**Hand-over after the visit to the plant inspection contractor**

They inspect boiler walls, ducts and large pipes in power stations, and want to stop building scaffolding to do it. They need a magnetic wheeled crawler with a swivelling camera. They will buy 20 a year for their own crews and repair them on site with hand tools.

**Where it runs**
- Steel 10 mm or thicker, with paint up to 0.3 mm: floors, walls and overhead.
- Flat plate, and pipes from 2 m diameter, inside and out, in any heading.
- Dust and dripping water.

**Size and speed**
- At most 300 mm long and 180 mm wide, and 170 mm high with the camera at any angle.
- At most 4.5 kg without cable.
- At least 10 m a minute.

**What the crew must see**
- The way ahead and behind.
- A lit close view through 300° round, and from 15° toward the wall to 80° away from it.
- Something in the picture that gives the scale of a defect ahead.

**What it connects to**
- Their control box: 36 V, 110 W steady with short peaks, RS-485 and one video pair. The stop button cuts the drive feed only. The crawler must then stay where it is.
- Their 30 m umbilical, of which up to 1.5 kg hangs on the crawler. Its push-pull plug has 12 contacts of 1.5 A; the panel socket has an M9 x 0.5 thread.
- The umbilical's strain line ends in a 4 mm shackle. They haul stuck crawlers back with it: 400 N, aft or straight off the steel.
- A safety line in front: 200 N forward.

**Money and making**
- Target cost is 9,000 euro each, assembled.
- Our precision machine shop makes it. There is no budget for moulds or dies, and one fitter does the assembly.

## Design

**What holding on to a wall costs**

I size for the limits: 4.5 kg of crawler and 1.5 kg of cable weigh 59 N. Dirty paint may give a friction of only 0.25, so the magnets must pull at least 59 / 0.25 = 236 N in total, and 59 x √(1 + 1 / 0.25²) = 243 N on a slight overhang. Clean steel may give 0.45, which makes turning hard. The drive must cope with both.

**Magnets in the wheels, not under the belly**

Magnets under the hull would allow rubber tyres. But across the outside of a 2 m pipe, with a 202 mm wheelbase and 58 mm wheels, the wall comes 5 mm nearer the belly. A belly magnet would need at least that gap on flat plate.

So each wheel is its own magnetic circuit. Two neodymium rings, 54 x 42 x 3 mm, sit between three mild steel discs that run directly on the wall. Like poles face the middle disc. It carries the flux of both rings, so it is 5.9 mm thick between them, against 3 mm for the side discs. The hub is aluminium, because a steel one would short the discs together.

I estimate 155 N a wheel through 0.1 mm of paint and 85 N through 0.3 mm, still to be tested. On thick paint four wheels hold 4 x 85 x 0.25 = 85 N against 59 N.

**Four arms, so that no wheel lifts**

Standing diagonally in a 2 m pipe, one diagonal pair of wheels sits 7.2 mm higher than the other. A rigid chassis would stand on three wheels with the fourth about 14 mm clear. Three wheels hold 64 N against 59 N, which is no margin.

Each wheel therefore has a 60.1 mm arm that swings ±5°, or ±5.2 mm. The diagonal case needs ±3.6 mm.

The arm must not sag under weight. Two plungers, each held against its own stop pin by a spring preloaded to 120 N, touch its square tail about 11.6 mm above and below the pivot. It stays level up to 1.4 N m, or 23 N at the wheel, and a rear wheel with half the cable takes 44 / 4 + 15 / 2 = 18.5 N.

**Two motors abreast**

One motor per wheel would need four brakes and encoders, which the cost target discourages. I use one 42 W gear motor a side and steer by skidding. With brake and encoder it is 89.5 mm long. End to end, two would take 179 of the permitted 180 mm. They lie side by side instead, 40.9 mm apart, each reaching across the 90 mm hull.

Five gears in a row on each flank (34, 17, 34, 17 and 34 teeth) carry the drive to both arm pivots, and one of the 17s is the motor pinion. In each arm, 30, 36 and 48 teeth lead to the axle. The first gear turns on the pivot axis, so swinging leaves the mesh distance alone.

- **Speed:** the reduction after the motor is 2 x 1.6 = 3.2. 210 rpm becomes 65.6 rpm, or 0.199 m/s.
- **Climbing:** 59 N x 0.029 m / 2 = 0.86 N m a side, against 3.6 rated.
- **Turning:** on a floor with 0.1 mm of paint, a side needs at most what spins both wheels: 0.45 x (2 x 155 + 59 / 2) x 0.029 = 4.4 N m. That is above the rating but below the 5.6 N m peak, and turns are short. At 200 N a wheel the peak would be reached, so turning on bare steel is to be tested; if it stalls, the reduction must grow, for which the required speed leaves less than a fifth.
- **Holding:** the 0.02 N m power-off brake gives 0.02 x 64 x 3.2 = 4.1 N m a side.

If one mesh takes the whole peak, the pinion sees 257 N at the tooth. The contact pressure is then 475 x √(257 / (5 x 13.6) x 1.5), about 1,130 MPa. This calls for case-hardened 16MnCr5.

The axle does not feel the magnet pull while the wall pushes back. I size it for a wheel jammed squarely against an edge with the side's full 5.6 N m on it, or 5.6 / 0.029 = 193 N at the rim. The outer bearing then carries 193 x 20.9 / 11.4 = 354 N. The axle gear's tooth force, 5.6 / 0.0192 = 292 N, adds up to 292 x 6 / 11.4 = 154 N. A 688 has a static rating near 570 N, but a jam on the outer disc alone makes 193 x 28.4 / 11.4 + 154 = 635 N, so a stronger bearing must go in. The inner bearing, under a screwed retainer, takes all thrust.

**A head that gives way when knocked**

Pan and tilt use the same 12 mm gear motor, with 17:54 and 17:33 teeth. Taking 0.4 kg at 20 mm from the pan axis, a wall asks 0.08 N m, and the face seal drags with about as much. The pan axis gives 0.3. Tilt needs less than 0.08 and gives 0.2.

A blow to the head could strip small teeth, so both large gears are slip clutches pressed by disc springs. They slip at an estimated 0.6 and 0.37 N m.

A slip ring carries the head's ten cores through the pan axis. At the tilt axis they lie flat in a loose coil inside the right cheek.

**Milled parts that serve both sides**

A die at 5,000 euro would add 250 euro to each of the first year's crawlers, for one part. Housings are therefore milled from 6061 and anodised, with most pocket corners rounded 2 to 5 mm for ordinary cutters. Side plates, gear cases and arms are shaped so that the same part, turned round, fits the other flank. That saves programs and spares.

Shafts are turned from stainless steel, gears are hobbed, and flat retainers are laser-cut. Motors, bearings, seals, cameras, lasers, sensors and magnets are bought.

**Twelve contacts and one stop button**

Three contacts feed the drives, one the logic, four the return, two the data and two the video. Three contacts carry 4.5 A, so each motor bridge is limited to 2 A.

Brakes and head motors hang on the drive feed, ahead of a diode. Overrun motors cannot hold the brakes open after a stop. A 33 ohm resistor, screwed to the hull, takes up to 45 W of braking power (38.5² / 33).

**Closing it up, and opening it again**

The arms and gear cases are built on the bench. Boards and rear camera go into the tub, then the drives and the nose camera. The deck carries the complete head. Its leads have loops that let it stand 60 mm above the tub while it is plugged in, and eight screws from below close the hull. The wheels go on last, because they grab tools. One screw frees each.

**Check against the brief**

- **Size:** met as drawn, with 260 x 160 mm and at most about 150 of 170 mm high as the camera tilts. Leaning wheels may add to it, so 300 x 180 mm must be checked again.
- **Mass:** estimated at 3.8 kg; to be weighed.
- **Speed:** 12 m a minute with 36 V at the motors; to be tested on the full umbilical, whose voltage drop may cost a sixth of that at most.
- **Grip on walls and overhead:** to be tested. The margin on thick paint is only 1.4. It can fall, so nobody may be below it or within its swing, and the safety line must run from a reel fixed no lower than the crawler, since under a ceiling nothing can be fixed above it. The reel must keep the line taut and yield only between 118 N, twice the weight, and 200 N.
- **2 m pipes:** missed along the pipe, otherwise to be tested. The arms have the travel, and 3 mm stays under the gear cases outside. But along the pipe each wheel stands on one edge, with 1.3 mm of air at the other, and loses pull. On thick paint it has 85 - 243 / 4 = 24 N to spare, and the air, 0.65 mm on average, takes more: 0.2 mm of paint already took 70. Thin paint doesn't save it, as 0.1 mm and this air make 0.75 mm. Each wheel must lean up to 4° with the wall (71 / 1000 rad). Its joint has to be worked out: it adds width and load on the outer bearing, and must keep a wheel that slides sideways on clean steel from tipping (0.45 x 29 = 13 mm, against half its width, 9 mm).
- **Views:** met for the angles. There are fixed cameras front and rear; the lit head turns 340° and tilts from -20° to +90° (300° and -15° to +80° asked). But at 15° down its axis clears the front covers by only about 1 mm, so the crawler itself fills much of the lower half of the picture there. The rear camera has no lamps of its own and needs the head turned back to light its way. The contractor must say whether both will do; if not, the head must rise, with 20 mm left, and the tail needs lamps.
- **Scale:** met as drawn. Two parallel lasers in the front covers, 58 mm apart, dip 30° and mark the wall ahead. Level beams would mark only what rises ahead, such as a cross wall or the curve inside a pipe. From 59 mm above the wall and 101 mm ahead of the crawler's middle, a beam must dip over 24.7° to meet the outside of a 2 m pipe (arccos(1000 / 1059) + arctan(101 / 1054)). Beside the head, the front arms would stop it. The spots lie 20° below the front camera's axis on flat plate and 24° on such a pipe, and the camera sees 28° down. The fitter aims both lasers at a near and a far target before their bond sets.
- **Power:** (2 x 1.3 + 2 x 0.07 + 0.3) x 36 = 109 W at rated drive. Both head motors at their limit add about 5 W, but only turns and jams ask for all this at once, and the control box allows short peaks. Steady climbing with the head at work takes about (2 x 1.3 x 0.86 / 3.6 + 2 x 0.07 + 0.3) x 36 + 5 = 43 W before gear friction, so the 110 W are met.
- **Control box and umbilical:** met. The socket has 12 contacts and the M9 x 0.5 thread, the drive feed peaks at 2 x 2 + 0.3 = 4.3 A of 4.5 A, and data and video have their own pairs.
- **Staying put after a stop:** the brakes hold 4.1 N m against 0.86; the grip is to be tested.
- **Strain line, 400 N:** to be proof-pulled. The lug takes the 4 mm shackle and sees 400 / 42 mm², about 10 MPa, beside its hole. The eye's M2.5 screws and the 2.5 mm deck are loaded harder and have to be worked out first. It sits just behind the rear axles, where 310 N of magnet pull has to be peeled through 0.1 mm of paint; bare steel must be tried too.
- **Safety line, 200 N:** to be proof-pulled. The hook takes a sling, not a carabiner.
- **Dust and drips:** to be tested. Cord seals and O-rings close the hull.
- **Repair with hand tools:** met for the wheels and main boards; one screw frees a wheel and eight the deck. The potted head lead and the bonded lasers need the shop, so crews need a spare deck with its head and lasers, which eight screws exchange. Drives and arms unscrew too, but their pressed bearings need the shop, so crews also need spare drives.
- **Cost:** not costed; this must be done against the 9,000 euro before release. Two drive motors instead of four, shared parts and no dies serve it. Assembly by one fitter is to be tried.

Three more weak spots stay open. The crawler is not meant to climb inside corners, where a wheel clings to two faces; the contractor must say whether ducts call for it. The head has no brakes and relies on gear friction, to be tested on a wall; if it creeps, it needs a brake. After a clutch slips, that axis must find its stop again; how the controller notices, with encoders only on the motors, has to be worked out.

You will find neither the leaning wheels nor the stronger outer bearings in the model that follows. We will not release it before both are in.

design.py (build123d, millimetres) builds the pieces and their assembly, and ends with product, the parts list, where each made piece names the folder of its shop programs. Its other words: bodies: what moves as one, the first standing still; joins: how the copies of a body hold; joints: a tree, each at 0 in the pose drawn; stops: copies that meet at the end of a range; couples: gears, screws, belts and cables; followers: pushed along until they touch; rolls: how it runs on the floor; springs: their two ends; cables: drawn only; order: each copy with the way it comes from, and how far; show: about six seconds of the product at work; along: threaded on before the wire is fixed; yearly: how many are made in a year; spec: the ratings, loads, sizes and flows of such a product; drives: what moves each axis; tools: tool points with their payload; tolerances: datums, sizes and fits that matter, by piece. Part 1 of 4:

FILE: design.py
"""Tethered inspection crawler on four magnetic wheels, with a pan and tilt camera. x is forward, y left, z away from the wall."""
import math
from collections import namedtuple
from functools import cache

from build123d import *


# ---------------------------------------------------------------- gearing
MODULE, HEAD_MODULE, BACKLASH, MESH_PLAY = 0.8, 0.5, 0.05, 0.05
PINION_TEETH, SIDE_TEETH = 17, 34  # 2:1 in the gear case
PIVOT_TEETH, IDLER_TEETH, AXLE_TEETH = 30, 36, 48  # 1.6:1 in each arm
HEAD_PINION_TEETH, PAN_TEETH, TILT_TEETH = 17, 54, 33
GEAR_FACE, GEAR_HUB, GEAR_HUB_D, HEAD_FACE = 5, 0.4, 9.6, 3  # a hub touches only the inner ring of its bearing
GEAR_LONG = GEAR_FACE + 2 * GEAR_HUB
MOTOR_X = MODULE * (PINION_TEETH + SIDE_TEETH) / 2 + MESH_PLAY
PIVOT_X = 2 * MOTOR_X
IDLER_X = MODULE * (PIVOT_TEETH + IDLER_TEETH) / 2 + MESH_PLAY
ARM_LONG = IDLER_X + MODULE * (IDLER_TEETH + AXLE_TEETH) / 2 + MESH_PLAY
PAN_MOTOR_Y = HEAD_MODULE * (HEAD_PINION_TEETH + PAN_TEETH) / 2 + MESH_PLAY
TILT_MOTOR_R, TILT_MOTOR_ANGLE = HEAD_MODULE * (HEAD_PINION_TEETH + TILT_TEETH) / 2 + MESH_PLAY, 201
SWING, PAN_RANGE, TILT_RANGE = 5, (-170, 170), (-20, 90)

# ---------------------------------------------------------------- wheels; z of the drive pieces runs outward from the robot's middle plane
WHEEL_D, WHEEL_IN, WHEEL_OUT = 58, 62, 80
AXLE_Z = WHEEL_D / 2
POLE, POLE_GAP, TREAD_GROOVE = 3, 1.5, (3, 1.5)
RECESS_D, RECESS, CAP_D, CAP_THICK, CAP_SINK = 41, 1, 14.5, 2.5, 1
MAGNET_D, MAGNET_BORE, MAGNET_THICK = 54, 42, 3
HUB_SEAT, HUB_FLANGE_D, HUB_PILOT_D, HUB_PILOT = 68, 44, 18, 1.5
SHAFT_D, SHAFT_PLAY, PIN_D, DOWEL_D, BUSH_D = 8, 0.02, 4, 3, 6
KEY, KEY_LONG, KEY_DEEP = 2, 6, 1.2  # DIN 6885, 2 x 2 x 6: form B, with square ends, on the axles, and form A elsewhere
BIG_BEARING, SMALL_BEARING, PAN_BEARING = (8, 16, 5), (8, 12, 3.5), (20, 32, 7)  # 688, MR128 and 6804
OPEN_BEARING, PINION_BEARING = (8, 16, 4), (6, 12, 3)  # 688 and MR126 without seals, in the grease of the gears
BEARING_GRIP, PIN_GRIP, PIN_SLIP = 0.008, 0.02, 0.02  # seats of outer rings are M7; an m6 pin is pressed into one piece, and slides or is bonded in another
CORD, CORD_GROOVE = 1, (1.3, 0.8)  # the face seals are squeezed by a fifth

# ---------------------------------------------------------------- arms, gear cases
TUB_Y, PLATE_OUT, PLATE_RIM, CASE_WALL, CASE_FLOOR, CASE_OUT, COVER_OUT, BOSS_OUT = 45, 49.5, 53, 62.2, 64.5, 70.5, 74.5, 77
ARM_BOSS, ARM_DISC, ARM_BACK, ARM_HEEL, ARM_FLOOR, ARM_SEAM, ARM_OUT, SEAL_OUT = 46.2, 47.4, 48.6, 50.6, 53, 59, 61.5, 67.5
ARM_TAIL, ARM_WAIST, ARM_END_D = 15, (47, 18.7), 44.4
ARM_GEAR_Z, AXLE_BEARING_Z, PIVOT_BEARING_Z, COLLAR_D = 53.2, 48.1, 49.2, 9.6
AXLE_FLOAT, SEAT_SLIP, RING_RELIEF = 0.25, 0.01, 0.2  # the axle's outer bearing slides in a seat that is deeper by this much, so that no thrust reaches the cover
AXLE_HEAD, RETAINER, RETAINER_SCREW_R = 0.9, (14.2, 27.5, 1.2), 10.5  # these hold its inner bearing both ways
RETAINER_Z = AXLE_BEARING_Z + OPEN_BEARING[2]
SPIGOT_D, SPIGOT_BORE, SPIGOT_LONG, SPIGOT_PLAY = 42.2, 40.6, 1.2, 0.02  # centres the cover's round end in the arm
PIVOT_BUSH, BUSH_FLANGE, BUSH_GRIP, TRUNNION_PLAY = (14, 16, 3), (22, 1), 0.06, 0.04  # each arm swings on two trunnions of its own, and its shaft carries only the gears
STOP_PINS = [(11.9, 12.3), (11.9, -12.3)]
ARM_SCREWS = [(x, s * y) for x, y in ((-11.3, 11.7), (41, 14.6)) for s in (1, -1)]
PLUG_AT = (31, 17.3, 51.1)
SPRING_D, SPRING_WIRE, SPRING_COILS, SPRING_PRELOAD = 7.6, 1.5, 5, 2.65  # 120 N holds each plunger on its stop pin, so an arm stays level up to 1.4 N m
SPRING_X, SPRING_Y, SPRING_Z, PLUNGER_BORE, PLUNGER_MOUTH = 3.8, 10.5, 57.9, 8.2, 24.3
PLUNGER_LONG, PLUNGER_LAND, PLUNGER_NECK, PLUNGER_NOSE, PLUNGER_STROKE, SMALL_PIN_D = 8, 1.6, 4.6, 2.2, 1.2, 2
PLUNGER_X = PIVOT_X - ARM_TAIL - PLUNGER_LONG
SPRING_LONG = PLUNGER_X - SPRING_X
CASE_TOP = [(14, 17.5, 3.2), (18.5, 22, 3)]
CASE_END = [(51.5, 22, 4), (59, 14.5, 4), (59, -15, 4), (55, -19, 4)]
CASE_KEEL = [(35.5, -19, 3.2), (33.5, -21, 3)]
CASE_HORN, BIG_BOSS_D, SMALL_BOSS_D = 42, 28, 18
LONG_SCREWS = [(s * 22.5, 17.6) for s in (1, -1)]
END_SCREWS = [(s * 54, t * 12.6) for s in (1, -1) for t in (1, -1)]
CASE_SCREWS, CASE_SCREW_SEAT = [(0, 11.5), (0, -11.5)], 59.7
CASE_DOWELS = [(18, -18), (-18, -18)]
IDLER_PINS = [(0, 0), (-MOTOR_X, 0)]
MOTOR_D, MOTOR_CIRCLE, MOTOR_SHAFT, MOTOR_SHAFT_LONG, MOTOR_BOSS, BRAKE_D = 26, 20, 6, 28.3, 12, 22

# ---------------------------------------------------------------- body
FLOOR_Z, FLOOR, TUB_TOP, DECK_TOP, WELL_Z = 13, 2, 51.5, 54, 46.7
TUB_REAR, TUB_FRONT, NOSE_X, NOSE_Y, TUB_R, TUB_WALL = -97, 101, 106, 25, 5.5, 3.2
THICK_WALL_Y, REAR_WALL_X, LEDGE_Z = 39.5, -90.5, 20.5
TUB_SCREWS = [(x, s * y) for x, y in ((92, 35.5), (42, 40.6), (-42, 40.6), (-89.5, 35.5)) for s in (1, -1)]
TUB_SCREW_SEAT = 18.5
RESISTOR_Y, RESISTOR_PAD = -32.3, (6, -19.3)  # the braking resistor's screw, and the corner of its pad between the motors
COVER_TOP, COVER_IN, COVER_SHOULDER, COVER_X, RAIL_TOP, RAIL_IN = 72.5, 16.5, 20.7, 46.5, 62, 33.2
RIB_COUNT, RIB_PITCH, RIB_Y = 7, 3, 24
BUMPER_Z, BUMPER_X, BUMPER_Y, BUMPER_END_R = (60, 68.7), (91, 106.5), (20.5, 47.2), 4
SENSOR_X, SENSOR_Z, SENSOR_FACE, SENSOR_WALL, SENSOR_PROUD = 68.3, 62.7, (31.6, 9.2), 2.2, 0.8
COVER_SCREWS = {1: [(55, 23), (90, 23)], -1: [(-55, 23), (-87, 23)]}
RAIL_SCREWS = [(28, 39.5), (-28, 39.5)]
LASER_D, LASER_LONG, LASER_PLAY, LASER_DIP = 6, 12, 0.4, 30  # so dipped, the beams meet flat plate and the outside of a pipe; the play lets each laser be aimed before its bond sets
LASER_FOOT, LASER_WELL, LASER_LEAD = (89.5, 29, 65.8), 19, (79, 29)
HOOK_X, HOOK_Y, HOOK_Z, HOOK_FLOOR, HOOK_PLATE_TOP = (54, 112.5), 14, (61, 67.5), 63.5, 66.5
HOOK_SCREWS = [(x, s * 7.6) for x in (61.5, 88) for s in (1, -1)]
HOUSING_X, HOUSING_Y, HOUSING_TOP, SOCKET_Z, BLOCK_TOP = (-90.5, -52), 14.3, 72, 65.5, 71.8
HOUSING_SCREWS = [(x, s * 10.2) for x in (-86, -56) for s in (1, -1)]
BLOCK_SCREWS = [(-93.7, s * 6.8) for s in (1, -1)]
LID_X, LID_Y, LID_THICK = (-82, -60), 9, 1.5
CLEAT_SCREWS, EYE_SCREWS, CLEAT_THICK = [(-73, 59), (-62, 59)], [(-81, 61.5), (-74, 58.5), (-61, 58.5), (-61, 67.5)], 2

# ---------------------------------------------------------------- nose camera; z runs forward from the tub's nose
CAMERA_Z, FLANGE, BLOCK, WINDOW = 33.3, (24, 17.8, 5), (18.5, 14, 9.5), (10.7, 2.5)
NOSE_SCREWS = [(s * 20.5, t * 14.2) for s in (1, -1) for t in (1, -1)]
WINDOW_SCREWS = [(s * 7.7, t * 7.7) for s in (1, -1) for t in (1, -1)]
WINDOW_THREAD = 2.7  # blind, since it lies outside the window's seal
NOSE_LEDS = [(s * 14.3, k * 8) for s in (1, -1) for k in (1, 0, -1)]
LAMP_BOARD, LAMP_BOARD_Z, HEADER_TAIL = (16.7, 12.2, 1), 1.5, 3.4
LENS_D, LENS_LONG, LENS_GAP, CAMERA_D, CAMERA_LONG, CAMERA_FLANGE, CAMERA_PLUG_UP = 12, 6.2, 0.3, 15, 17, 2, 4
CAMERA_SCREWS = [(9.4, -2), (-9.4, -2)]  # off the middle, so that a camera fits only upright

# ---------------------------------------------------------------- pan unit and yoke
BASE_TOP, PAD_TOP, RING_TOP, TABLE_Z, TABLE_TOP, YOKE_TOP, TABLE_HALF = 61, 62, 62.2, 62.5, 67.5, 70, 24.5
BASE_SCREWS, BASE_SINK = [(s * 34, t * 25.6) for s in (1, -1) for t in (1, -1)], 0.8
YOKE_SCREWS, YOKE_SINK = [(s * 20.8, t * 16) for s in (1, -1) for t in (1, -1)], 0.5
PAN_GEAR_Z, SPINDLE_BORE, SPINDLE_CIRCLE, PAN_STOP_R, PAN_STOP_ANGLE = 50, 10, 7.6, 22.4, 135
TILT_X, TILT_Z, CHEEK_IN, CHEEK_OUT, CHEEK_BOSS, CHEEK_FLOOR = -2, 102, 19, 24.5, 27, 23.4
CHEEK_SCREWS = [(13.3, 73.3), (-14.3, 73.3)]
CHEEK_DOWELS, BASE_DOWELS = [(2, 72.3), (-8, 72.3)], [(25.5, 2), (-25.5, 2)]
SLIP_RING, SLIP_RING_TOP, SLIP_ROTOR = (12.4, 20), WELL_Z, (5, 6)  # the pan axis twists no lead
SLIP_PILOT, SLIP_FLANGE, SLIP_SCREWS = 3, (15.5, 2), [(9.3, 0), (-9.3, 0)]  # its flange is screwed under the deck
SLIP_SEAT_Z = SLIP_RING_TOP - SLIP_PILOT
CLUTCH_D, CLUTCH_PLAY, CLUTCH_SPRING = 14, 0.03, (14.3, 23.7, 0.4)  # the pan gear and the tilt gear are slip clutches, pressed by disc springs
CLUTCH_CONE, CLUTCH_CONE_FREE = 0.15, 0.5  # so flattened, each spring gives 80 N
PAN_SPRINGS, TILT_SPRINGS = 3, 2  # nested; greased, the pan slips at 0.6 N m and the tilt at 0.37, a fifth over the drives' peaks
CLIP, CLIP_GROOVE, CLIP_EDGE = (13.5, 15.8, 0.45), 0.5, 0.8  # the retaining ring behind the springs
COIL_R, COIL_Y, RIBBON = 8.3, -21.1, (1.1, 2.75)  # round the tilt shaft the head cable's ten cores lie flat, in two layers, as a clock spring
CABLE_UP = (TILT_X + COIL_R, -(CHEEK_IN + CHEEK_OUT) / 2)  # its way up the right cheek
TILT_STOP_R, TILT_STOP_ANGLE = 13, 185

# ---------------------------------------------------------------- head; its origin lies on the tilt axis
HEAD_W, HEAD_H, HEAD_SAG, BAND_X, BAND_Y, HEAD_SEAM, HEAD_FRONT, HEAD_REAR = 17, 15.5, 2.2, (-10, 10.3), 18.5, 29, 45.5, -23
EAR_X, EAR_Y, EAR_Z, HEAD_LID, HEAD_COLLAR = -17.6, 15.5, (-12, 8), 2, (0.6, 1.8)
HEAD_CABLE_R, HEAD_CABLE_ANGLE = 6.6, 165
FRONT_SCREWS, FRONT_SCREW_SEAT = [(s * 12.3, t * 10.6) for s in (1, -1) for t in (1, -1)], 41
REAR_SCREWS, REAR_SCREW_SEAT = [(11.3, 10.5), (-11.3, 10.5), (0, -12.8)], -19.5
LID_SCREWS = [(s * 7.2, t * 14.2) for s in (1, -1) for t in (1, -1)]
SCALLOP_R, SCALLOP_Z, SCALLOP_WIDE, SCALLOP_ANGLE, MOUTH_EDGE = 30, 11, 5.5, 30, 0.6
GLASS_D, GLASS_X, GLASS_THICK, RING_LONG, WELL_FLOOR = 20, 38, 1.5, 3.5, 7.5
POD_IN, POD_OUT, POD_Z, POD_H, POD_SEAM, POD_FRONT, POD_REAR = 27.5, 47, -2.5, 15.5, -11, 22.3, -23
POD_Y = (POD_IN + POD_OUT) / 2
LED_PITCH, LED_SIDE, LED_SEAT, POD_SCREW_Y, POD_CAP_SCREW, POD_CAP_SEAT = 13.6, 9, 18.6, 31.5, 12.2, -16
HEAD_SET_SCREW_Y, WIRE_HOLES_Y, FLAT_DEEP, SHAFT_SEAL_Y = 3, (-39, -5, 39), 0.4, 16.5
SMALL_MOTOR, SMALL_MOTOR_SCREWS, SMALL_BOSS, SMALL_SHAFT = (12, 10, 29), 4.5, 4, (3, 2.5, 6.5)

# ---------------------------------------------------------------- boards and their sockets
Series = namedtuple("Series", "piece name header amps pitch end sides body high")  # end: past the last pin; body, high: the header's height, and that with the plug in it
PH = Series("Plug and socket", "PH", "PH-K", 2, 2, 1.95, (-2.8, 1.7), 6, 8)  # JST PH
ZH = Series("Small plug and socket", "ZH", "ZR", 1, 1.5, 1.5, (-2.2, 1.3), 4.5, 5.6)  # JST ZH for the sensors and lasers, so that their 5 V leads fit no socket of 12 or 36 V
Socket = namedtuple("Socket", "pins x y angle series", defaults=(PH,))
BOARD_THICK, BOARD_Y, BOARD_HOLE_Y = 1.6, 35, 31.5
DRIVE_BOARD_X, CONTROL_BOARD_X = (-82.5, -37.5), (37.5, 86.5)
BOARD_SCREWS = {span: [(x, s * BOARD_HOLE_Y) for x in (span[0] + 3.5, span[1] - 3.5) for s in (1, -1)] for span in (DRIVE_BOARD_X, CONTROL_BOARD_X)}
DRIVE_SOCKETS = {"J1": Socket(9, -62, 0, 90), "J2": Socket(8, -57, 30.5, 0), "J3": Socket(8, -57, -30.5, 0), "J4": Socket(13, -41.5, 0, 90), "J5": Socket(2, -41.5, -24.3, 90)}
LAMP_SOCKET = Socket(2, 10.2, 7, 90)
CONTROL_SOCKETS = {"J1": Socket(13, 41.5, 12.5, 90), "J2": Socket(4, 82.5, 20.5, 90), "J3": Socket(10, 41.5, -14.5, 90), "J4": Socket(6, 48.5, 18.5, 90),
                   "J5": Socket(3, 72, 31.5, 0, ZH), "J6": Socket(3, 72, -31.5, 180, ZH), "J7": Socket(3, 61, 31.5, 0, ZH), "J8": Socket(3, 61, -31.5, 180, ZH),
                   "J9": Socket(2, 51, 31.5, 0, ZH), "J10": Socket(2, 51, -31.5, 180, ZH),
                   "J11": Socket(3, 82.5, -2, 90), "J12": Socket(3, 82.5, -14, 90), "J13": Socket(2, 82.5, 9.5, 90)}

# ---------------------------------------------------------------- tools of the drawing
UP, DOWN, FORE, AFT, LEFT, RIGHT = (0, 0, 1), (0, 0, -1), (1, 0, 0), (-1, 0, 0), (0, 1, 0), (0, -1, 0)
SIDE, END = Plane.XZ, Plane.YZ  # SIDE: x and z, offset toward -y; END: y and z, offset toward +x
CUT = Mode.SUBTRACT
PITCH = {1.6: 0.35, 2: 0.4, 2.5: 0.45, 3: 0.5, 4: 0.7, 5: 0.8}
CLEARANCE = {1.6: 1.8, 2: 2.2, 2.5: 2.7, 3: 3.4, 4: 4.5}
CAP_HEAD = {1.6: 3, 2: 3.8, 2.5: 4.5, 3: 5.5}
SUNK_HEAD, SMALL_SUNK_HEAD = 2.24, 1.75  # the head's diameter over the thread's: ISO 10642, and small-head screws
Hole = namedtuple("Hole", "kind at way d depth through pitch mouth", defaults=(False, 0, 0))


def polar(r, angle, x=0, y=0):
    return x + r * math.cos(math.radians(angle)), y + r * math.sin(math.radians(angle))


def tapped(at, way, d, depth, through=False, pitch=0):
    return [Hole("tap", at, way, d, depth, through, pitch or PITCH[d])]


def drilled(at, way, d, depth, through=True):
    return [Hole("drill", at, way, d, depth, through)]


def flat_hole(at, way, d, depth):
    return [Hole("flat", at, way, d, depth)]


def reamed(at, way, d, depth, through=True):
    return [Hole("ream", at, way, d, depth, through, 0, d + 0.5)]


def bored(at, way, d, depth, through=False):
    return [Hole("bore", at, way, d, depth, through, 0, d + 0.6)]


def bearing_seat(at, way, bearing, depth):
    return bored(at, way, bearing[1] - BEARING_GRIP, depth)


def sunk(at, way, screw, depth, head=SUNK_HEAD):
    """A clearance hole with a countersink."""
    return [Hole("drill", at, way, CLEARANCE[screw], depth, True, 0, head * screw)]


def counterbored(at, way, screw, seat, depth):
    """A clearance hole with a seat for ISO 4762."""
    return flat_hole(at, way, round(CAP_HEAD[screw] + (0.2 if screw < 2 else 0.5), 1), seat) + drilled(tuple(Vector(at) + Vector(way) * seat), way, CLEARANCE[screw], depth - seat)


def core_size(hole):
    return round(round((hole.d - hole.pitch) * 20) / 20, 2)


def drill_depth(hole):
    """How deep the drill's full diameter goes."""
    return hole.depth + (0 if hole.through else {"tap": 2 * hole.pitch, "ream": 0.6}.get(hole.kind, 0))


def turned(profile):
    """The solid of a half section: (radius, z) corners."""
    with BuildPart() as solid:
        with BuildSketch(Plane.XZ):
            with BuildLine():
                Polyline(*profile, close=True)
            make_face()
        revolve(axis=Axis.Z)
    return solid.part


def tube(bore, outside, long, start=0):
    return [(bore / 2, start), (outside / 2, start), (outside / 2, start + long), (bore / 2, start + long)]


@cache
def hole_solid(hole):
    r, lift = hole.d / 2, 0.3 if hole.kind != "bore" and hole.mouth else 0
    side = [(hole.mouth / 2 + lift, -lift), (r, hole.mouth / 2 - r)] if hole.mouth else [(r, 0)]
    side.append((r, hole.depth))
    if hole.through or hole.kind in ("flat", "bore"):
        side.append((0, hole.depth))
    elif hole.kind == "ream":
        side += [(r - 0.1, hole.depth), (r - 0.1, drill_depth(hole)), (0, drill_depth(hole))]
    elif hole.kind == "tap":
        core = core_size(hole) / 2
        side += [(core, hole.depth), (core, drill_depth(hole)), (0, drill_depth(hole) + 0.6 * core)]
    else:
        side.append((0, hole.depth + 0.6 * r))
    return turned([(0, -lift), *side])


def drill(holes):
    """Cuts the holes into the piece that is being built."""
    for kind in ("bore", "flat", "drill", "ream", "tap"):
        tools = [Plane(h.at, z_dir=h.way).location * hole_solid(h._replace(at=0, way=0)) for h in holes if h.kind == kind]
        if tools:
            add(tools, mode=CUT)


def threads_of(holes):
    return [{"male": False, "d": h.d, "pitch": h.pitch, "from": list(h.at), "to": list(Vector(h.at) + Vector(h.way) * h.depth)} for h in holes if h.kind == "tap"]


def outline(corners):
    """A sketch through corners (x, y), or (x, y, radius) where it is rounded."""
    with BuildSketch() as sketch:
        with BuildLine():
            Polyline(*[c[:2] for c in corners], close=True)
        make_face()
        for radius in sorted({c[2] for c in corners if len(c) > 2}):
            spots = [Vector(*c[:2]) for c in corners if c[2:] == (radius,)]
            fillet([v for v in sketch.vertices() if any((Vector(v) - p).length < 1e-4 for p in spots)], radius)
    return sketch.sketch


def both_x(half):
    return half + [(-c[0], *c[1:]) for c in reversed(half)]


def both_y(half):
    return half + [(c[0], -c[1], *c[2:]) for c in reversed(half)]


def rect(x0, x1, y0, y1, radius=0):
    return outline([(x, y, radius) if radius else (x, y) for x, y in ((x0, y0), (x1, y0), (x1, y1), (x0, y1))])


def centred(half_x, half_y, radius=0):
    return rect(-half_x, half_x, -half_y, half_y, radius)


def band(path, width):
    """A groove along the edge of a sketch."""
    return Face(path.wire().offset_2d(width / 2)) - Face(path.wire().offset_2d(-width / 2))


def discs(*circles):
    """Circles (diameter, x, y) as one sketch."""
    with BuildSketch() as sketch:
        for d, x, y in circles:
            with Locations((x, y)):
                Circle(d / 2)
    return sketch.sketch


def disc(d, x=0, y=0):
    return discs((d, x, y))


def slot(a, b, width):
    with BuildSketch() as sketch:
        SlotCenterPoint((Vector(a) + Vector(b)) / 2, b, width)
    return sketch.sketch


def arc_slot(radius, start, end, width, x=0, y=0):
    with BuildSketch() as sketch:
        with BuildLine():
            inner, outer, middle = radius - width / 2, radius + width / 2, (start + end) / 2
            for r in (inner, outer):
                ThreePointArc(*[polar(r, a, x, y) for a in (start, middle, end)])
            for a, way in ((start, -90), (end, 90)):
                ThreePointArc(polar(inner, a, x, y), polar(width / 2, a + way, *polar(radius, a, x, y)), polar(outer, a, x, y))
        make_face()
    return sketch.sketch


def crowned(half_w, half_h, sag, radius, x=0, y=0):
    """Flat sides, arched top and bottom, round corners."""
    with BuildSketch() as sketch:
        with BuildLine():
            for s in (1, -1):
                ThreePointArc((x - half_w, y + s * (half_h - sag)), (x, y + s * half_h), (x + half_w, y + s * (half_h - sag)))
                Line((x + s * half_w, y - half_h + sag), (x + s * half_w, y + half_h - sag))
        make_face()
        fillet(sketch.vertices(), radius)
    return sketch.sketch


def pad(sketch, start, end, plane=Plane.XY, mode=Mode.ADD):
    """Extrudes a sketch between two levels of a plane, in the piece that is being built."""
    extrude(plane.offset(start) * sketch, amount=end - start, dir=plane.z_dir, mode=mode)


def bevelled(sketch, start, end, size, plane=Plane.XY, where=lambda edge: True):
    """The same as a solid, with a chamfer on the edges of its end."""
    with BuildPart() as solid:
        pad(sketch, start, end, plane)
        level = solid.edges().filter_by(lambda e: all(abs(plane.to_local_coords(e @ t).Z - end) < 1e-4 for t in (0, 0.5)))
        chamfer(level.filter_by(where), size)
    return solid.part


def toothed(module, teeth):
    """Involute spur teeth, 20 degrees, with one tooth on +x."""
    pitch_r = module * teeth / 2
    base, tip, root = pitch_r * math.cos(math.radians(20)), pitch_r + module, pitch_r - 1.25 * module
    involute = lambda r: math.tan(math.acos(min(base / r, 1))) - math.acos(min(base / r, 1))
    half = lambda r: math.degrees((math.pi * module / 2 - BACKLASH) / (2 * pitch_r) + involute(pitch_r) - involute(r))
    low, step = max(base, root), 360 / teeth
    edges = []
    for k in range(teeth):
        for s in (1, -1):
            edges.append(Edge.make_three_point_arc(*[polar(r, k * step + s * half(r)) for r in (low, pitch_r, tip)]))
            if low > root:
                edges.append(Edge.make_line(polar(root, k * step + s * half(low)), polar(low, k * step + s * half(low))))
        edges.append(Edge.make_three_point_arc(*[polar(tip, k * step + s * half(tip)) for s in (-1, 0, 1)]))
        edges.append(Edge.make_three_point_arc(*[polar(root, (k + 0.5) * step + s * (step / 2 - half(low))) for s in (-1, 0, 1)]))
    return Face(Wire(edges))


def handed(holes, side):
    """The holes of a left piece, or with side = -1 those of its mirror image."""
    return [h._replace(at=(h.at[0], side * h.at[1], h.at[2]), way=(h.way[0], side * h.way[1], h.way[2])) for h in holes]


def each(maker, places, *sizes, **words):
    return [h for at in places for h in maker(at, *sizes, **words)]


def at_z(places, z):
    return [(x, y, z) for x, y in places]


def at_x(places, x):
    return [(x, y, z) for y, z in places]


def at_y(places, y):
    return [(x, y, z) for x, z in places]


def pairs(places):
    return [(x, s * y) for x, y in places for s in (1, -1)]


# ================================================================ magnetic wheel
WHEEL_R, MAGNET_R = WHEEL_D / 2, MAGNET_D / 2
WHEEL_MID, WHEEL_W = (WHEEL_IN + WHEEL_OUT) / 2, WHEEL_OUT - WHEEL_IN
EDGE = 0.3
OUTER_POLE = [(4.25, -HUB_PILOT), (HUB_PILOT_D / 2 - 0.03 - EDGE, -HUB_PILOT), (HUB_PILOT_D / 2 - 0.03, EDGE - HUB_PILOT), (HUB_PILOT_D / 2 - 0.03, 0), (WHEEL_R - EDGE, 0), (WHEEL_R, EDGE),
              (WHEEL_R, POLE - EDGE), (WHEEL_R - EDGE, POLE), (RECESS_D / 2 + EDGE, POLE), (RECESS_D / 2, POLE - EDGE), (RECESS_D / 2, POLE - RECESS),
              (CAP_D / 2 + 0.1, POLE - RECESS), (CAP_D / 2 + 0.1, POLE - CAP_THICK), (4.25, POLE - CAP_THICK)]
INNER_POLE = [(MAGNET_BORE / 2, RECESS), (HUB_FLANGE_D / 2 + 0.3, RECESS), (HUB_FLANGE_D / 2 + 0.3, 0), (WHEEL_R - EDGE, 0), (WHEEL_R, EDGE), (WHEEL_R, POLE - EDGE), (WHEEL_R - EDGE, POLE), (MAGNET_BORE / 2, POLE)]
BOND_LINE = 0.05
RIM, WEB = WHEEL_W / 2 - POLE - POLE_GAP, WHEEL_W / 2 - POLE - MAGNET_THICK - BOND_LINE
MIDDLE_HALF = [(MAGNET_BORE / 2, WEB), (MAGNET_R + 0.2, WEB), (MAGNET_R + 0.2, RIM), (WHEEL_R - EDGE, RIM), (WHEEL_R, RIM - EDGE),
               (WHEEL_R, TREAD_GROOVE[0] / 2 + EDGE), (WHEEL_R - EDGE, TREAD_GROOVE[0] / 2), (WHEEL_R - TREAD_GROOVE[1], TREAD_GROOVE[0] / 2)]
MIDDLE_POLE = both_y(MIDDLE_HALF)
HUB_TOP, HUB_FLOOR, HUB_R = WHEEL_W - POLE - 0.1, WHEEL_W - POLE - HUB_PILOT, MAGNET_BORE / 2 - BOND_LINE  # the outer pole's pilot seats on the floor
HUB = [(HUB_R - 1.7, 0), (HUB_FLANGE_D / 2, 0), (HUB_FLANGE_D / 2, RECESS), (HUB_R, RECESS), (HUB_R, HUB_TOP - 0.5), (HUB_R - 0.5, HUB_TOP), (HUB_PILOT_D / 2, HUB_TOP), (HUB_PILOT_D / 2, HUB_FLOOR),
       (SHAFT_D / 2, HUB_FLOOR), (SHAFT_D / 2, HUB_SEAT - WHEEL_IN), (HUB_R - 1.7, HUB_SEAT - WHEEL_IN)]
HUB_HOLE_COUNT, HUB_HOLE_D, HUB_HOLE_R = 8, 9.3, 14.5
HUB_HOLES = each(drilled, [(*polar(HUB_HOLE_R, 360 * (k + 0.5) / HUB_HOLE_COUNT), HUB_TOP) for k in range(HUB_HOLE_COUNT)], DOWN, HUB_HOLE_D, HUB_TOP - HUB_SEAT + WHEEL_IN)
HUB_CAP = [(2.25, -CAP_SINK), (4.2 - EDGE, -CAP_SINK), (4.2, EDGE - CAP_SINK), (4.2, 0), (CAP_D / 2, 0), (CAP_D / 2, CAP_THICK - EDGE), (CAP_D / 2 - EDGE, CAP_THICK),
           (2 * SUNK_HEAD, CAP_THICK), (2 * SUNK_HEAD, CAP_THICK - CAP_SINK), (2.25, CAP_THICK - CAP_SINK + 2.25 - 2 * SUNK_HEAD)]
SLEEVE_LONG = HUB_SEAT - ARM_SEAM - BIG_BEARING[2]
SLEEVE = [(SHAFT_D / 2, 0), (5 - EDGE, 0), (5, EDGE), (5, SLEEVE_LONG - EDGE), (5 - EDGE, SLEEVE_LONG), (SHAFT_D / 2, SLEEVE_LONG)]


def keyway_to(bore):
    return bore / 2 + 1


def make_outer_pole():
    return turned(OUTER_POLE)


def make_middle_pole():
    return turned(MIDDLE_POLE)


def make_inner_pole():
    return turned(INNER_POLE)


def make_wheel_hub():
    with BuildPart() as hub:
        add(turned(HUB))
        pad(centred(keyway_to(SHAFT_D), KEY / 2), 0, HUB_TOP, mode=CUT)  # for two keys
        drill(HUB_HOLES)
    return hub.part


def make_hub_cap():
    return turned(HUB_CAP)


def make_seal_sleeve():
    return turned(SLEEVE)


# ================================================================ shafts and gears
SHAFT_R, AXLE_END, PIVOT_END, SIDE_GEAR_Z = (SHAFT_D - SHAFT_PLAY) / 2, 76, CASE_OUT + BIG_BEARING[2] - 0.1, CASE_FLOOR + 0.1
AXLE_FOOT, PIVOT_COLLAR = AXLE_BEARING_Z - AXLE_HEAD, PIVOT_BEARING_Z + SMALL_BEARING[2]


def shaft_tip(end):
    return [(SHAFT_R, end - 0.4), (SHAFT_R - 0.4, end), (0, end)]


AXLE = [(0, AXLE_FOOT), (COLLAR_D / 2, AXLE_FOOT), (COLLAR_D / 2, AXLE_BEARING_Z), (SHAFT_D / 2, AXLE_BEARING_Z), (SHAFT_D / 2, RETAINER_Z - 0.5), (SHAFT_R, RETAINER_Z - 0.3), *shaft_tip(AXLE_END)]
PIVOT_SHAFT = [(0, PIVOT_BEARING_Z), (SHAFT_R - 0.4, PIVOT_BEARING_Z), (SHAFT_R, PIVOT_BEARING_Z + 0.4), (SHAFT_R, PIVOT_COLLAR), (COLLAR_D / 2, PIVOT_COLLAR), (COLLAR_D / 2, ARM_GEAR_Z),
               (SHAFT_R, ARM_GEAR_Z), *shaft_tip(PIVOT_END)]
ARM_KEY_Z, CASE_KEY_Z = ARM_SEAM - 0.05 - KEY_LONG / 2, CASE_OUT - 0.1 - KEY_LONG / 2
AXLE_KEYS, PIVOT_KEYS, MOTOR_KEY_Z = (ARM_KEY_Z, HUB_SEAT + 3.1), (ARM_KEY_Z, CASE_KEY_Z), CASE_KEY_Z - TUB_Y
AXLE_KEYSEAT = KEY_LONG + KEY  # a square-ended key bears over its whole length
AXLE_HOLES = tapped((0, 0, AXLE_END), DOWN, 4, 6.2)
KEY_FLOOR = SHAFT_D / 2 - KEY_DEEP
GEAR_SPACER = tube(SHAFT_D, GEAR_HUB_D, SIDE_GEAR_Z - ARM_SEAM - 0.2)
IDLER_BUSH = tube(PIN_D + 0.03, BUSH_D - 0.03, GEAR_FACE)  # reamed, and bonded in, so that it keeps its play on the m6 pin


def key_outline(z, long=KEY_LONG):
    return slot((0, z - (long - KEY) / 2), (0, z + (long - KEY) / 2), KEY)


def keyed_shaft(profile, keys, seat_long, holes=()):
    """Each gear or hub has two keys, opposite each other."""
    with BuildPart() as shaft:
        add(turned(profile))
        for z in keys:
            for s in (1, -1):
                pad(key_outline(z, seat_long), s * KEY_FLOOR, s * SHAFT_D, END, CUT)
        drill(holes)
    return shaft.part


def make_axle():
    return keyed_shaft(AXLE, AXLE_KEYS, AXLE_KEYSEAT, AXLE_HOLES)


def make_pivot_shaft():
    return keyed_shaft(PIVOT_SHAFT, PIVOT_KEYS, KEY_LONG)


def make_gear_spacer():
    return turned(GEAR_SPACER)


def make_idler_bush():
    return turned(IDLER_BUSH)


Gear = namedtuple("Gear", "teeth bore keys holes nose cap_d", defaults=(0, GEAR_HUB_D))  # holes: count, diameter, radius; nose lengthens the inner hub, and cap_d is the outer hub's diameter
GEARS = {"motor_pinion": Gear(PINION_TEETH, MOTOR_SHAFT, 1, None, cap_d=7.6), "transfer_pinion": Gear(PINION_TEETH, BUSH_D, 0, None),
         "centre_gear": Gear(SIDE_TEETH, BUSH_D, 0, (6, 5, 8.1)), "side_gear": Gear(SIDE_TEETH, SHAFT_D, 2, (6, 4.6, 8.3)),
         "pivot_gear": Gear(PIVOT_TEETH, SHAFT_D, 2, None), "arm_idler": Gear(IDLER_TEETH, BUSH_D, 0, (6, 6.5, 8.2)),
         "axle_gear": Gear(AXLE_TEETH, SHAFT_D, 2, (6, 9.3, 11.3), nose=ARM_GEAR_Z - RETAINER_Z)}


def gear_blank(gear, bore):
    hub, cap, tip = GEAR_HUB_D / 2, gear.cap_d / 2, MODULE * (gear.teeth + 2) / 2
    return [(bore / 2, -gear.nose), (hub, -gear.nose), (hub, GEAR_HUB), (tip, GEAR_HUB), (tip, GEAR_HUB + GEAR_FACE), (cap, GEAR_HUB + GEAR_FACE), (cap, GEAR_LONG), (bore / 2, GEAR_LONG)]


def gear_holes(gear):
    count, d, radius = gear.holes or (0, 0, 0)
    return each(drilled, [(*polar(radius, 360 * (k + 0.5) / count), GEAR_HUB + GEAR_FACE) for k in range(count)], DOWN, d, GEAR_FACE)


def spur_gear(gear):
    with BuildPart() as wheel:
        pad(toothed(MODULE, gear.teeth), GEAR_HUB, GEAR_HUB + GEAR_FACE)
        pad(disc(GEAR_HUB_D), -gear.nose, GEAR_HUB)
        pad(disc(gear.cap_d), GEAR_HUB + GEAR_FACE, GEAR_LONG)
        pad(disc(gear.bore), -gear.nose, GEAR_LONG, mode=CUT)
        for s in (1, -1)[:gear.keys]:
            pad(rect(0, s * keyway_to(gear.bore), -KEY / 2, KEY / 2), -gear.nose, GEAR_LONG, mode=CUT)
        drill(gear_holes(gear))
    return wheel.part


def make_motor_pinion():
    return spur_gear(GEARS["motor_pinion"])


def make_transfer_pinion():
    return spur_gear(GEARS["transfer_pinion"])


def make_centre_gear():
    return spur_gear(GEARS["centre_gear"])


def make_side_gear():
    return spur_gear(GEARS["side_gear"])


def make_pivot_gear():
    return spur_gear(GEARS["pivot_gear"])


def make_arm_idler():
    return spur_gear(GEARS["arm_idler"])


def make_axle_gear():
    return spur_gear(GEARS["axle_gear"])


def gear_room(teeth, x):
    return MODULE * (teeth + 2) + 1, x, 0


# ================================================================ suspension arm; its origin lies on the pivot, x points to the wheel
@cache
def arm_outline():
    x, y = ARM_WAIST
    with BuildSketch() as sketch:
        add(outline(both_y([(-ARM_TAIL, ARM_TAIL, 1), (0, ARM_TAIL, 20), (x + 4, ARM_TAIL + (y - ARM_TAIL) * (x + 4) / x)])))
        add(disc(ARM_END_D, ARM_LONG))
        fillet(sketch.vertices().filter_by_position(Axis.X, x - 3, x + 3), 5.2)
    return sketch.sketch


ARM_STEP_X, ARM_BOSS_D, SEAL_BOSS_D = 23.3, 24, 21
TRUNNION_D, TRUNNION_BORE, RING_RELIEF_D, SMALL_RELIEF_D, IDLER_PIN_LONG, ARM_PIN_DEEP = PIVOT_BUSH[0] - TRUNNION_PLAY, 10, 13.6, 10.8, 10, 2.5
ARM_POCKET, ARM_POCKET_FLOOR = (26, 40), 49
RETAINER_SCREWS = [polar(RETAINER_SCREW_R, 30 + 120 * k) for k in range(3)]
RETAINER_HOLES = each(sunk, at_z(RETAINER_SCREWS, RETAINER[2]), DOWN, 2, RETAINER[2], SMALL_SUNK_HEAD)
GREASE_HOLES = [h._replace(mouth=2 * SUNK_HEAD) for s in (1, -1) for h in tapped((PLUG_AT[0], s * PLUG_AT[1], PLUG_AT[2]), (0, -s, 0), 2, 4.6)]
ARM_HOLES = (bored((ARM_LONG, 0, RETAINER_Z), DOWN, OPEN_BEARING[1] + SEAT_SLIP, OPEN_BEARING[2])
             + each(tapped, [(ARM_LONG + x, y, RETAINER_Z) for x, y in RETAINER_SCREWS], DOWN, 2, 3.5)
             + bearing_seat((0, 0, ARM_FLOOR), DOWN, SMALL_BEARING, ARM_FLOOR - PIVOT_BEARING_Z)
             + reamed((IDLER_X, 0, ARM_FLOOR), DOWN, PIN_D - PIN_GRIP, ARM_PIN_DEEP + 0.1, False)
             + each(reamed, at_z(STOP_PINS, ARM_SEAM), DOWN, DOWEL_D - PIN_GRIP, ARM_SEAM - ARM_HEEL)
             + each(tapped, at_z(ARM_SCREWS, ARM_SEAM), DOWN, 2.5, 4.3)
             + GREASE_HOLES
             + each(drilled, [(PLUG_AT[0], s * (PLUG_AT[1] - 5.6), ARM_FLOOR) for s in (1, -1)], DOWN, 1.6, ARM_FLOOR - PLUG_AT[2], False))  # grease ways


def make_arm():
    with BuildPart() as arm:
        pad(arm_outline(), ARM_BACK, ARM_SEAM)
        pad(rect(-2 * ARM_TAIL, ARM_STEP_X, -WHEEL_R, WHEEL_R), ARM_BACK, ARM_HEEL, mode=CUT)  # clears the side plate
        add(bevelled(disc(ARM_END_D, ARM_LONG), ARM_BACK, ARM_DISC, 0.9))
        pad(disc(ARM_BOSS_D, ARM_LONG), ARM_BOSS, ARM_DISC)
        add(bevelled(disc(TRUNNION_D), ARM_HEEL, ARM_HEEL - PIVOT_BUSH[2], 0.4))
        pad(discs(gear_room(PIVOT_TEETH, 0), gear_room(IDLER_TEETH, IDLER_X), gear_room(AXLE_TEETH, ARM_LONG)), ARM_FLOOR, ARM_SEAM, mode=CUT)
        pad(disc(SPIGOT_D, ARM_LONG), ARM_SEAM - SPIGOT_LONG - 0.1, ARM_SEAM, mode=CUT)  # seat of the cover's spigot
        pad(disc(ARM_POCKET[1], ARM_LONG), ARM_POCKET_FLOOR, ARM_FLOOR, mode=CUT)
        pad(disc(ARM_POCKET[0], ARM_LONG), ARM_POCKET_FLOOR, RETAINER_Z)
        for d, x, z in ((RING_RELIEF_D, ARM_LONG, AXLE_FOOT), (SMALL_RELIEF_D, 0, PIVOT_BEARING_Z)):
            pad(disc(d, x), z - RING_RELIEF, ARM_FLOOR, mode=CUT)  # frees what turns
        drill(ARM_HOLES)
    return arm.part


def make_bearing_retainer():
    with BuildPart() as retainer:
        pad(disc(RETAINER[1]) - disc(RETAINER[0]), 0, RETAINER[2])
        drill(RETAINER_HOLES)
    return retainer.part


BUSH_RECESS, BUSH_RECESS_D, SEAL_D, SPIGOT_GAP = 0.4, 25.8, 14, 18
TRUNNION_END, FLOAT_END = ARM_OUT - BUSH_RECESS + PIVOT_BUSH[2], ARM_SEAM + BIG_BEARING[2] + AXLE_FLOAT
ARM_COVER_HOLES = (bored((ARM_LONG, 0, ARM_SEAM), UP, BIG_BEARING[1] + SEAT_SLIP, FLOAT_END - ARM_SEAM)
                   + [Hole("bore", (ARM_LONG, 0, FLOAT_END), UP, SEAL_D, SEAL_OUT - FLOAT_END, True)]
                   + each(reamed, at_z(STOP_PINS, ARM_SEAM), UP, DOWEL_D + PIN_SLIP, ARM_OUT - ARM_SEAM)
                   + each(sunk, at_z(ARM_SCREWS, ARM_OUT), DOWN, 2.5, ARM_OUT - ARM_SEAM))


def make_arm_cover():
    with BuildPart() as cover:
        add(bevelled(arm_outline(), ARM_SEAM, ARM_OUT, 0.8))
        pad(disc(SEAL_BOSS_D, ARM_LONG), ARM_OUT, SEAL_OUT)
        pad(disc(SPIGOT_D - SPIGOT_PLAY, ARM_LONG) - disc(SPIGOT_BORE, ARM_LONG) - centred(ARM_LONG, SPIGOT_GAP / 2), ARM_SEAM - SPIGOT_LONG, ARM_SEAM)  # open toward the idler
        pad(disc(BUSH_RECESS_D), ARM_OUT - BUSH_RECESS, ARM_OUT, mode=CUT)  # for the bush's flange and the O-ring
        add(bevelled(disc(TRUNNION_D), ARM_OUT - BUSH_RECESS, TRUNNION_END, 0.4))
        pad(disc(TRUNNION_BORE), ARM_SEAM, TRUNNION_END, mode=CUT)
        pad(disc(*gear_room(PIVOT_TEETH, 0)), ARM_SEAM, ARM_SEAM + 0.3, mode=CUT)  # for the pivot gear's end play
        pad(disc(PIN_D + 0.05, IDLER_X), ARM_SEAM, ARM_FLOOR - ARM_PIN_DEEP + IDLER_PIN_LONG + 0.2, mode=CUT)  # carries the end of the idler's pin
        drill(ARM_COVER_HOLES)
    return cover.part


def make_spring():
    return ring(SPRING_D - 2 * SPRING_WIRE, SPRING_D, SPRING_LONG)


PLUNGER_R, NECK_END = PLUNGER_BORE / 2 - 0.04, PLUNGER_LAND + SMALL_PIN_D + PLUNGER_STROKE
PLUNGER = [(0, 0), (PLUNGER_R - 0.3, 0), (PLUNGER_R, 0.3), (PLUNGER_R, PLUNGER_LAND), (PLUNGER_NECK / 2, PLUNGER_LAND), (PLUNGER_NECK / 2, NECK_END), (PLUNGER_R, NECK_END),
           (PLUNGER_R, PLUNGER_LONG - 1), (PLUNGER_NOSE / 2, PLUNGER_LONG), (0, PLUNGER_LONG)]  # a pin beside its neck ends its stroke both ways


def make_plunger():
    return turned(PLUNGER)


# ================================================================ gear case; its origin lies on the middle gear
PIVOTS = [(PIVOT_X, 0), (-PIVOT_X, 0)]
MOTOR_SCREWS = [polar(MOTOR_CIRCLE / 2, a, MOTOR_X) for a in (60, 180, 300)]
PLATE_END, PLATE_SEAM = [(63, 22, 21), (63, -19, 19)], 0.3
PLATE_POCKET, PLATE_RIB, CASE_POCKET, GEAR_ROOM_Y = (-28.5, -10.5, -13, 13), 6, (13, 5.3), (-16.5, 14)


def case_outline():
    return outline(both_x(CASE_TOP + CASE_END + CASE_KEEL))


def clear_arms(start, end, inner):
    """Cuts the rooms in which the arms' tails swing, from their inner corners outward."""
    for s in (1, -1):
        room = inner + [(CASE_HORN, ARM_ROOM_Y), (CASE_HORN, 30), (70, 30)]
        pad(outline([(s * c[0], *c[1:]) for c in both_y(room)]), start, end, mode=CUT)


ARM_ROOM_Y, BUSH_SEAT_DEEP = 17, CASE_FLOOR - CASE_WALL
SIDE_PLATE_HOLES = (each(bored, at_z(PIVOTS, PLATE_OUT), DOWN, PIVOT_BUSH[1], BUSH_SEAT_DEEP)
                    + bored((MOTOR_X, 0, PLATE_OUT), DOWN, MOTOR_BOSS, PLATE_OUT - TUB_Y, True)
                    + each(sunk, at_z(MOTOR_SCREWS, PLATE_OUT), DOWN, 2.5, PLATE_OUT - TUB_Y)
                    + each(drilled, at_z(LONG_SCREWS + CASE_SCREWS, PLATE_RIM), DOWN, CLEARANCE[3], PLATE_RIM - TUB_Y)
                    + each(reamed, at_z(CASE_DOWELS, PLATE_RIM), DOWN, DOWEL_D - PIN_GRIP, PLATE_RIM - TUB_Y))

def make_side_plate():
    with BuildPart() as plate:
        add(bevelled(outline(both_x(CASE_TOP + PLATE_END + CASE_KEEL)), PLATE_RIM, TUB_Y, 0.6))
        clear_arms(PLATE_OUT, PLATE_RIM, [(PLATE_RIB, ARM_TAIL, 1.6), (25, ARM_TAIL, 2), (27, ARM_ROOM_Y, 2)])
        pad(rect(*PLATE_POCKET, 3.2), TUB_Y + 1.5, PLATE_OUT, mode=CUT)
        pad(outline(both_x([(1, CASE_TOP[0][1] + 1 - PLATE_SEAM)]) + [(0, CASE_TOP[0][1] - PLATE_SEAM)]), TUB_Y, PLATE_RIM, mode=CUT)  # seam across its top
        for x, _ in PIVOTS:
            for px, py in STOP_PINS:  # the arm's pins end its swing in these slots
                angle = math.degrees(math.atan2(py, math.copysign(px, x)))
                pad(arc_slot(math.hypot(px, py), angle - SWING + 0.6, angle + SWING - 0.6, 3.4, x), TUB_Y, PLATE_OUT, mode=CUT)
        drill(SIDE_PLATE_HOLES)
    return plate.part


SHAFT_ROOM, SHAFT_HOLE, PLUNGER_PIN_Z = 11.2, 8.4, SPRING_Z - 4  # the hole passes over the motor's key
PLUNGER_PIN = (PLUNGER_X + PLUNGER_LAND + SMALL_PIN_D / 2, SPRING_Y + (PLUNGER_NECK + SMALL_PIN_D) / 2 + 0.1)
GEAR_CASE_HOLES = (each(bored, at_z(PIVOTS, CASE_WALL), UP, PIVOT_BUSH[1], BUSH_SEAT_DEEP, True) + drilled((MOTOR_X, 0, CASE_FLOOR), DOWN, SHAFT_HOLE, CASE_FLOOR - CASE_WALL)
                   + [h for s in (1, -1) for t in (1, -1) for h in flat_hole((s * PLUNGER_MOUTH, t * SPRING_Y, SPRING_Z), (-s, 0, 0), PLUNGER_BORE, PLUNGER_MOUTH - SPRING_X)
                      + reamed((s * PLUNGER_PIN[0], t * PLUNGER_PIN[1], PLATE_RIM), UP, SMALL_PIN_D + PIN_SLIP, 9, False)]
                   + each(reamed, at_z(IDLER_PINS, CASE_FLOOR), DOWN, PIN_D - PIN_GRIP, CASE_FLOOR - CASE_WALL, False)
                   + each(counterbored, at_z(CASE_SCREWS, CASE_FLOOR), DOWN, 3, CASE_FLOOR - CASE_SCREW_SEAT, CASE_FLOOR - PLATE_RIM)
                   + each(drilled, at_z(LONG_SCREWS, CASE_OUT), DOWN, CLEARANCE[3], CASE_OUT - PLATE_RIM)
                   + each(tapped, at_z(END_SCREWS, CASE_OUT), DOWN, 3, CASE_OUT - CASE_WALL, True)
                   + each(reamed, at_z(CASE_DOWELS, PLATE_RIM), UP, DOWEL_D + PIN_SLIP, 4.5, False))


def make_gear_case():
    with BuildPart() as case:
        pad(case_outline(), PLATE_RIM, CASE_OUT)
        clear_arms(PLATE_RIM, CASE_WALL, [(PLUNGER_MOUTH, ARM_ROOM_Y, 2.1)])
        for s, roof in ((1, CASE_WALL), (-1, CASE_WALL - 1.5)):  # room for the motor's shaft, and its like under the transfer pinion's pin
            pad(slot((s * MOTOR_X, 0), (s * PIVOT_X, 0), SHAFT_ROOM), PLATE_RIM, roof, mode=CUT)
        pad(discs(*[gear_room(SIDE_TEETH, k * PIVOT_X) for k in (-1, 0, 1)]) + rect(-PIVOT_X, PIVOT_X, *GEAR_ROOM_Y, 5.2), CASE_FLOOR, CASE_OUT, mode=CUT)
        pad(centred(*CASE_POCKET, 2.2), PLATE_RIM, CASE_WALL - 2.2, mode=CUT)  # pocket
        drill(GEAR_CASE_HOLES)
    return case.part


CASE_COVER_POCKETS, PINION_RELIEF_D = [(-33, 33, 7.5, 14.1), (-33, 33, -16, -7.5)], 10.4
CASE_COVER_HOLES = (each(bearing_seat, at_z(PIVOTS, CASE_OUT), UP, BIG_BEARING, BIG_BEARING[2])
                    + bearing_seat((MOTOR_X, 0, CASE_OUT), UP, PINION_BEARING, PINION_BEARING[2])  # carries the end of the motor's shaft
                    + each(reamed, at_z(IDLER_PINS, CASE_OUT), UP, PIN_D + PIN_SLIP, 2, False)
                    + each(sunk, at_z(LONG_SCREWS + END_SCREWS, COVER_OUT), DOWN, 3, COVER_OUT - CASE_OUT))


def make_case_cover():
    with BuildPart() as cover:
        add(bevelled(case_outline(), CASE_OUT, COVER_OUT, 1))
        add(bevelled(discs((BIG_BOSS_D, PIVOT_X, 0), (SMALL_BOSS_D, 0, 0), (BIG_BOSS_D, -PIVOT_X, 0)), COVER_OUT, BOSS_OUT, 1))
        pad(discs(*[(RING_RELIEF_D, x, y) for x, y in PIVOTS]), CASE_OUT, CASE_OUT + BIG_BEARING[2] + 0.3, mode=CUT)  # frees the inner rings
        pad(disc(PINION_RELIEF_D, MOTOR_X), CASE_OUT, CASE_OUT + PINION_BEARING[2] + RING_RELIEF, mode=CUT)
        for pocket in CASE_COVER_POCKETS:
            pad(rect(*pocket, 3.2), CASE_OUT, COVER_OUT - 1.4, mode=CUT)
        drill(CASE_COVER_HOLES)
    return cover.part


# ================================================================ tub and deck
def body_outline(inner_radius=0):
    return outline(both_y([(NOSE_X, NOSE_Y, 2), (TUB_FRONT, NOSE_Y, inner_radius)[:3 if inner_radius else 2], (TUB_FRONT, TUB_Y, TUB_R), (TUB_REAR, TUB_Y, TUB_R)]))


POST_X, POST_Y, POST_FOOT = (39, 44.7), 35.5, (35, 50.5)  # the middle screw bosses
CORNER_BOSS_X, CORNER_BOSS_Y, LEDGE_X, LEDGE_Y = (-84.5, 87), 30.5, (-75.5, 37.5, 79.5), BOARD_HOLE_Y - 3.3


def tub_room(ledges):
    """The tub's inside, round its screw bosses; low down, round the ledges for the boards too."""
    wall, front, inner, outer = TUB_Y - TUB_WALL, TUB_FRONT - TUB_WALL, 5.2, 3
    if ledges:
        (rear_x, middle_x, front_x), y, last = LEDGE_X, LEDGE_Y, outer
        post = [(POST_FOOT[1], wall, inner), (POST_X[1], POST_Y, inner), (POST_X[1], y, outer), (middle_x, y, outer), (middle_x, THICK_WALL_Y, inner)]
    else:
        (rear_x, front_x), y, last = CORNER_BOSS_X, CORNER_BOSS_Y, 0.7
        post = [(POST_FOOT[1], wall, inner), (POST_X[1], POST_Y, outer), (POST_X[0], POST_Y, outer), (POST_FOOT[0], THICK_WALL_Y, inner)]
    ends = [(front, y, inner), (front_x, y, outer), (front_x, wall, inner)], [(rear_x, wall, inner), (rear_x, y, last), (REAR_WALL_X, y, inner)]
    return outline(both_y(ends[0] + both_x(post) + ends[1]))


def deck_seal_path():
    """It follows the tub's inside, so that the tub's screws stay outside it."""
    land = TUB_WALL / 2
    side, boss, post, (rear, front) = TUB_Y - land, CORNER_BOSS_Y + land, POST_Y + land, CORNER_BOSS_X
    half = [(TUB_FRONT - land, boss), (front + land, boss), (front + land, side), *both_x([(POST_FOOT[1] - 0.7, side), (POST_X[1] - 0.7, post), (POST_X[0] + 0.7, post), (POST_FOOT[0] - land, side)]),
            (rear - land, side), (rear - land, boss), (REAR_WALL_X - 1.4, boss)]
    return outline(both_y([(x, y, 2.5) for x, y in half]))


TUB_SIDE_HOLES = [h for s in (1, -1) for x, y in LONG_SCREWS + CASE_SCREWS for blind in [s < 0 and y < 0]  # one ends in the resistor's pad
                  for h in tapped((x, s * TUB_Y, AXLE_Z + y), (0, -s, 0), 3, TUB_Y - THICK_WALL_Y + 0.6 * blind, not blind)]
TUB_HOLES = (TUB_SIDE_HOLES + tapped((0, RESISTOR_Y, LEDGE_Z), DOWN, 3, 4.5)
             + each(flat_hole, at_z(TUB_SCREWS, FLOOR_Z), UP, 6, TUB_SCREW_SEAT - FLOOR_Z)
             + each(drilled, at_z(TUB_SCREWS, TUB_TOP), DOWN, CLEARANCE[3], TUB_TOP - TUB_SCREW_SEAT)
             + each(tapped, at_z(sum(BOARD_SCREWS.values(), []), FLOOR_Z), UP, 2.5, LEDGE_Z - FLOOR_Z, True)
             + each(tapped, [(NOSE_X, y, CAMERA_Z + z) for y, z in NOSE_SCREWS], AFT, 2.5, 5.6)
             + each(tapped, [(TUB_REAR, y, CAMERA_Z + z) for y, z in WINDOW_SCREWS], FORE, 2, WINDOW_THREAD)
             + each(tapped, [(TUB_REAR, y, CAMERA_Z + z) for y, z in CAMERA_SCREWS], FORE, 2, REAR_WALL_X - TUB_REAR, True)
             + [Hole("bore", (TUB_REAR, 0, CAMERA_Z), FORE, LENS_D, REAR_WALL_X - TUB_REAR, True)])
MOTOR_SEAL_SEAT, NOSE_OPENING = (30, 1.15), (15, 12.5)
AXLE_RELIEF_X, AXLE_RELIEF_Z = 90, (22, 44)
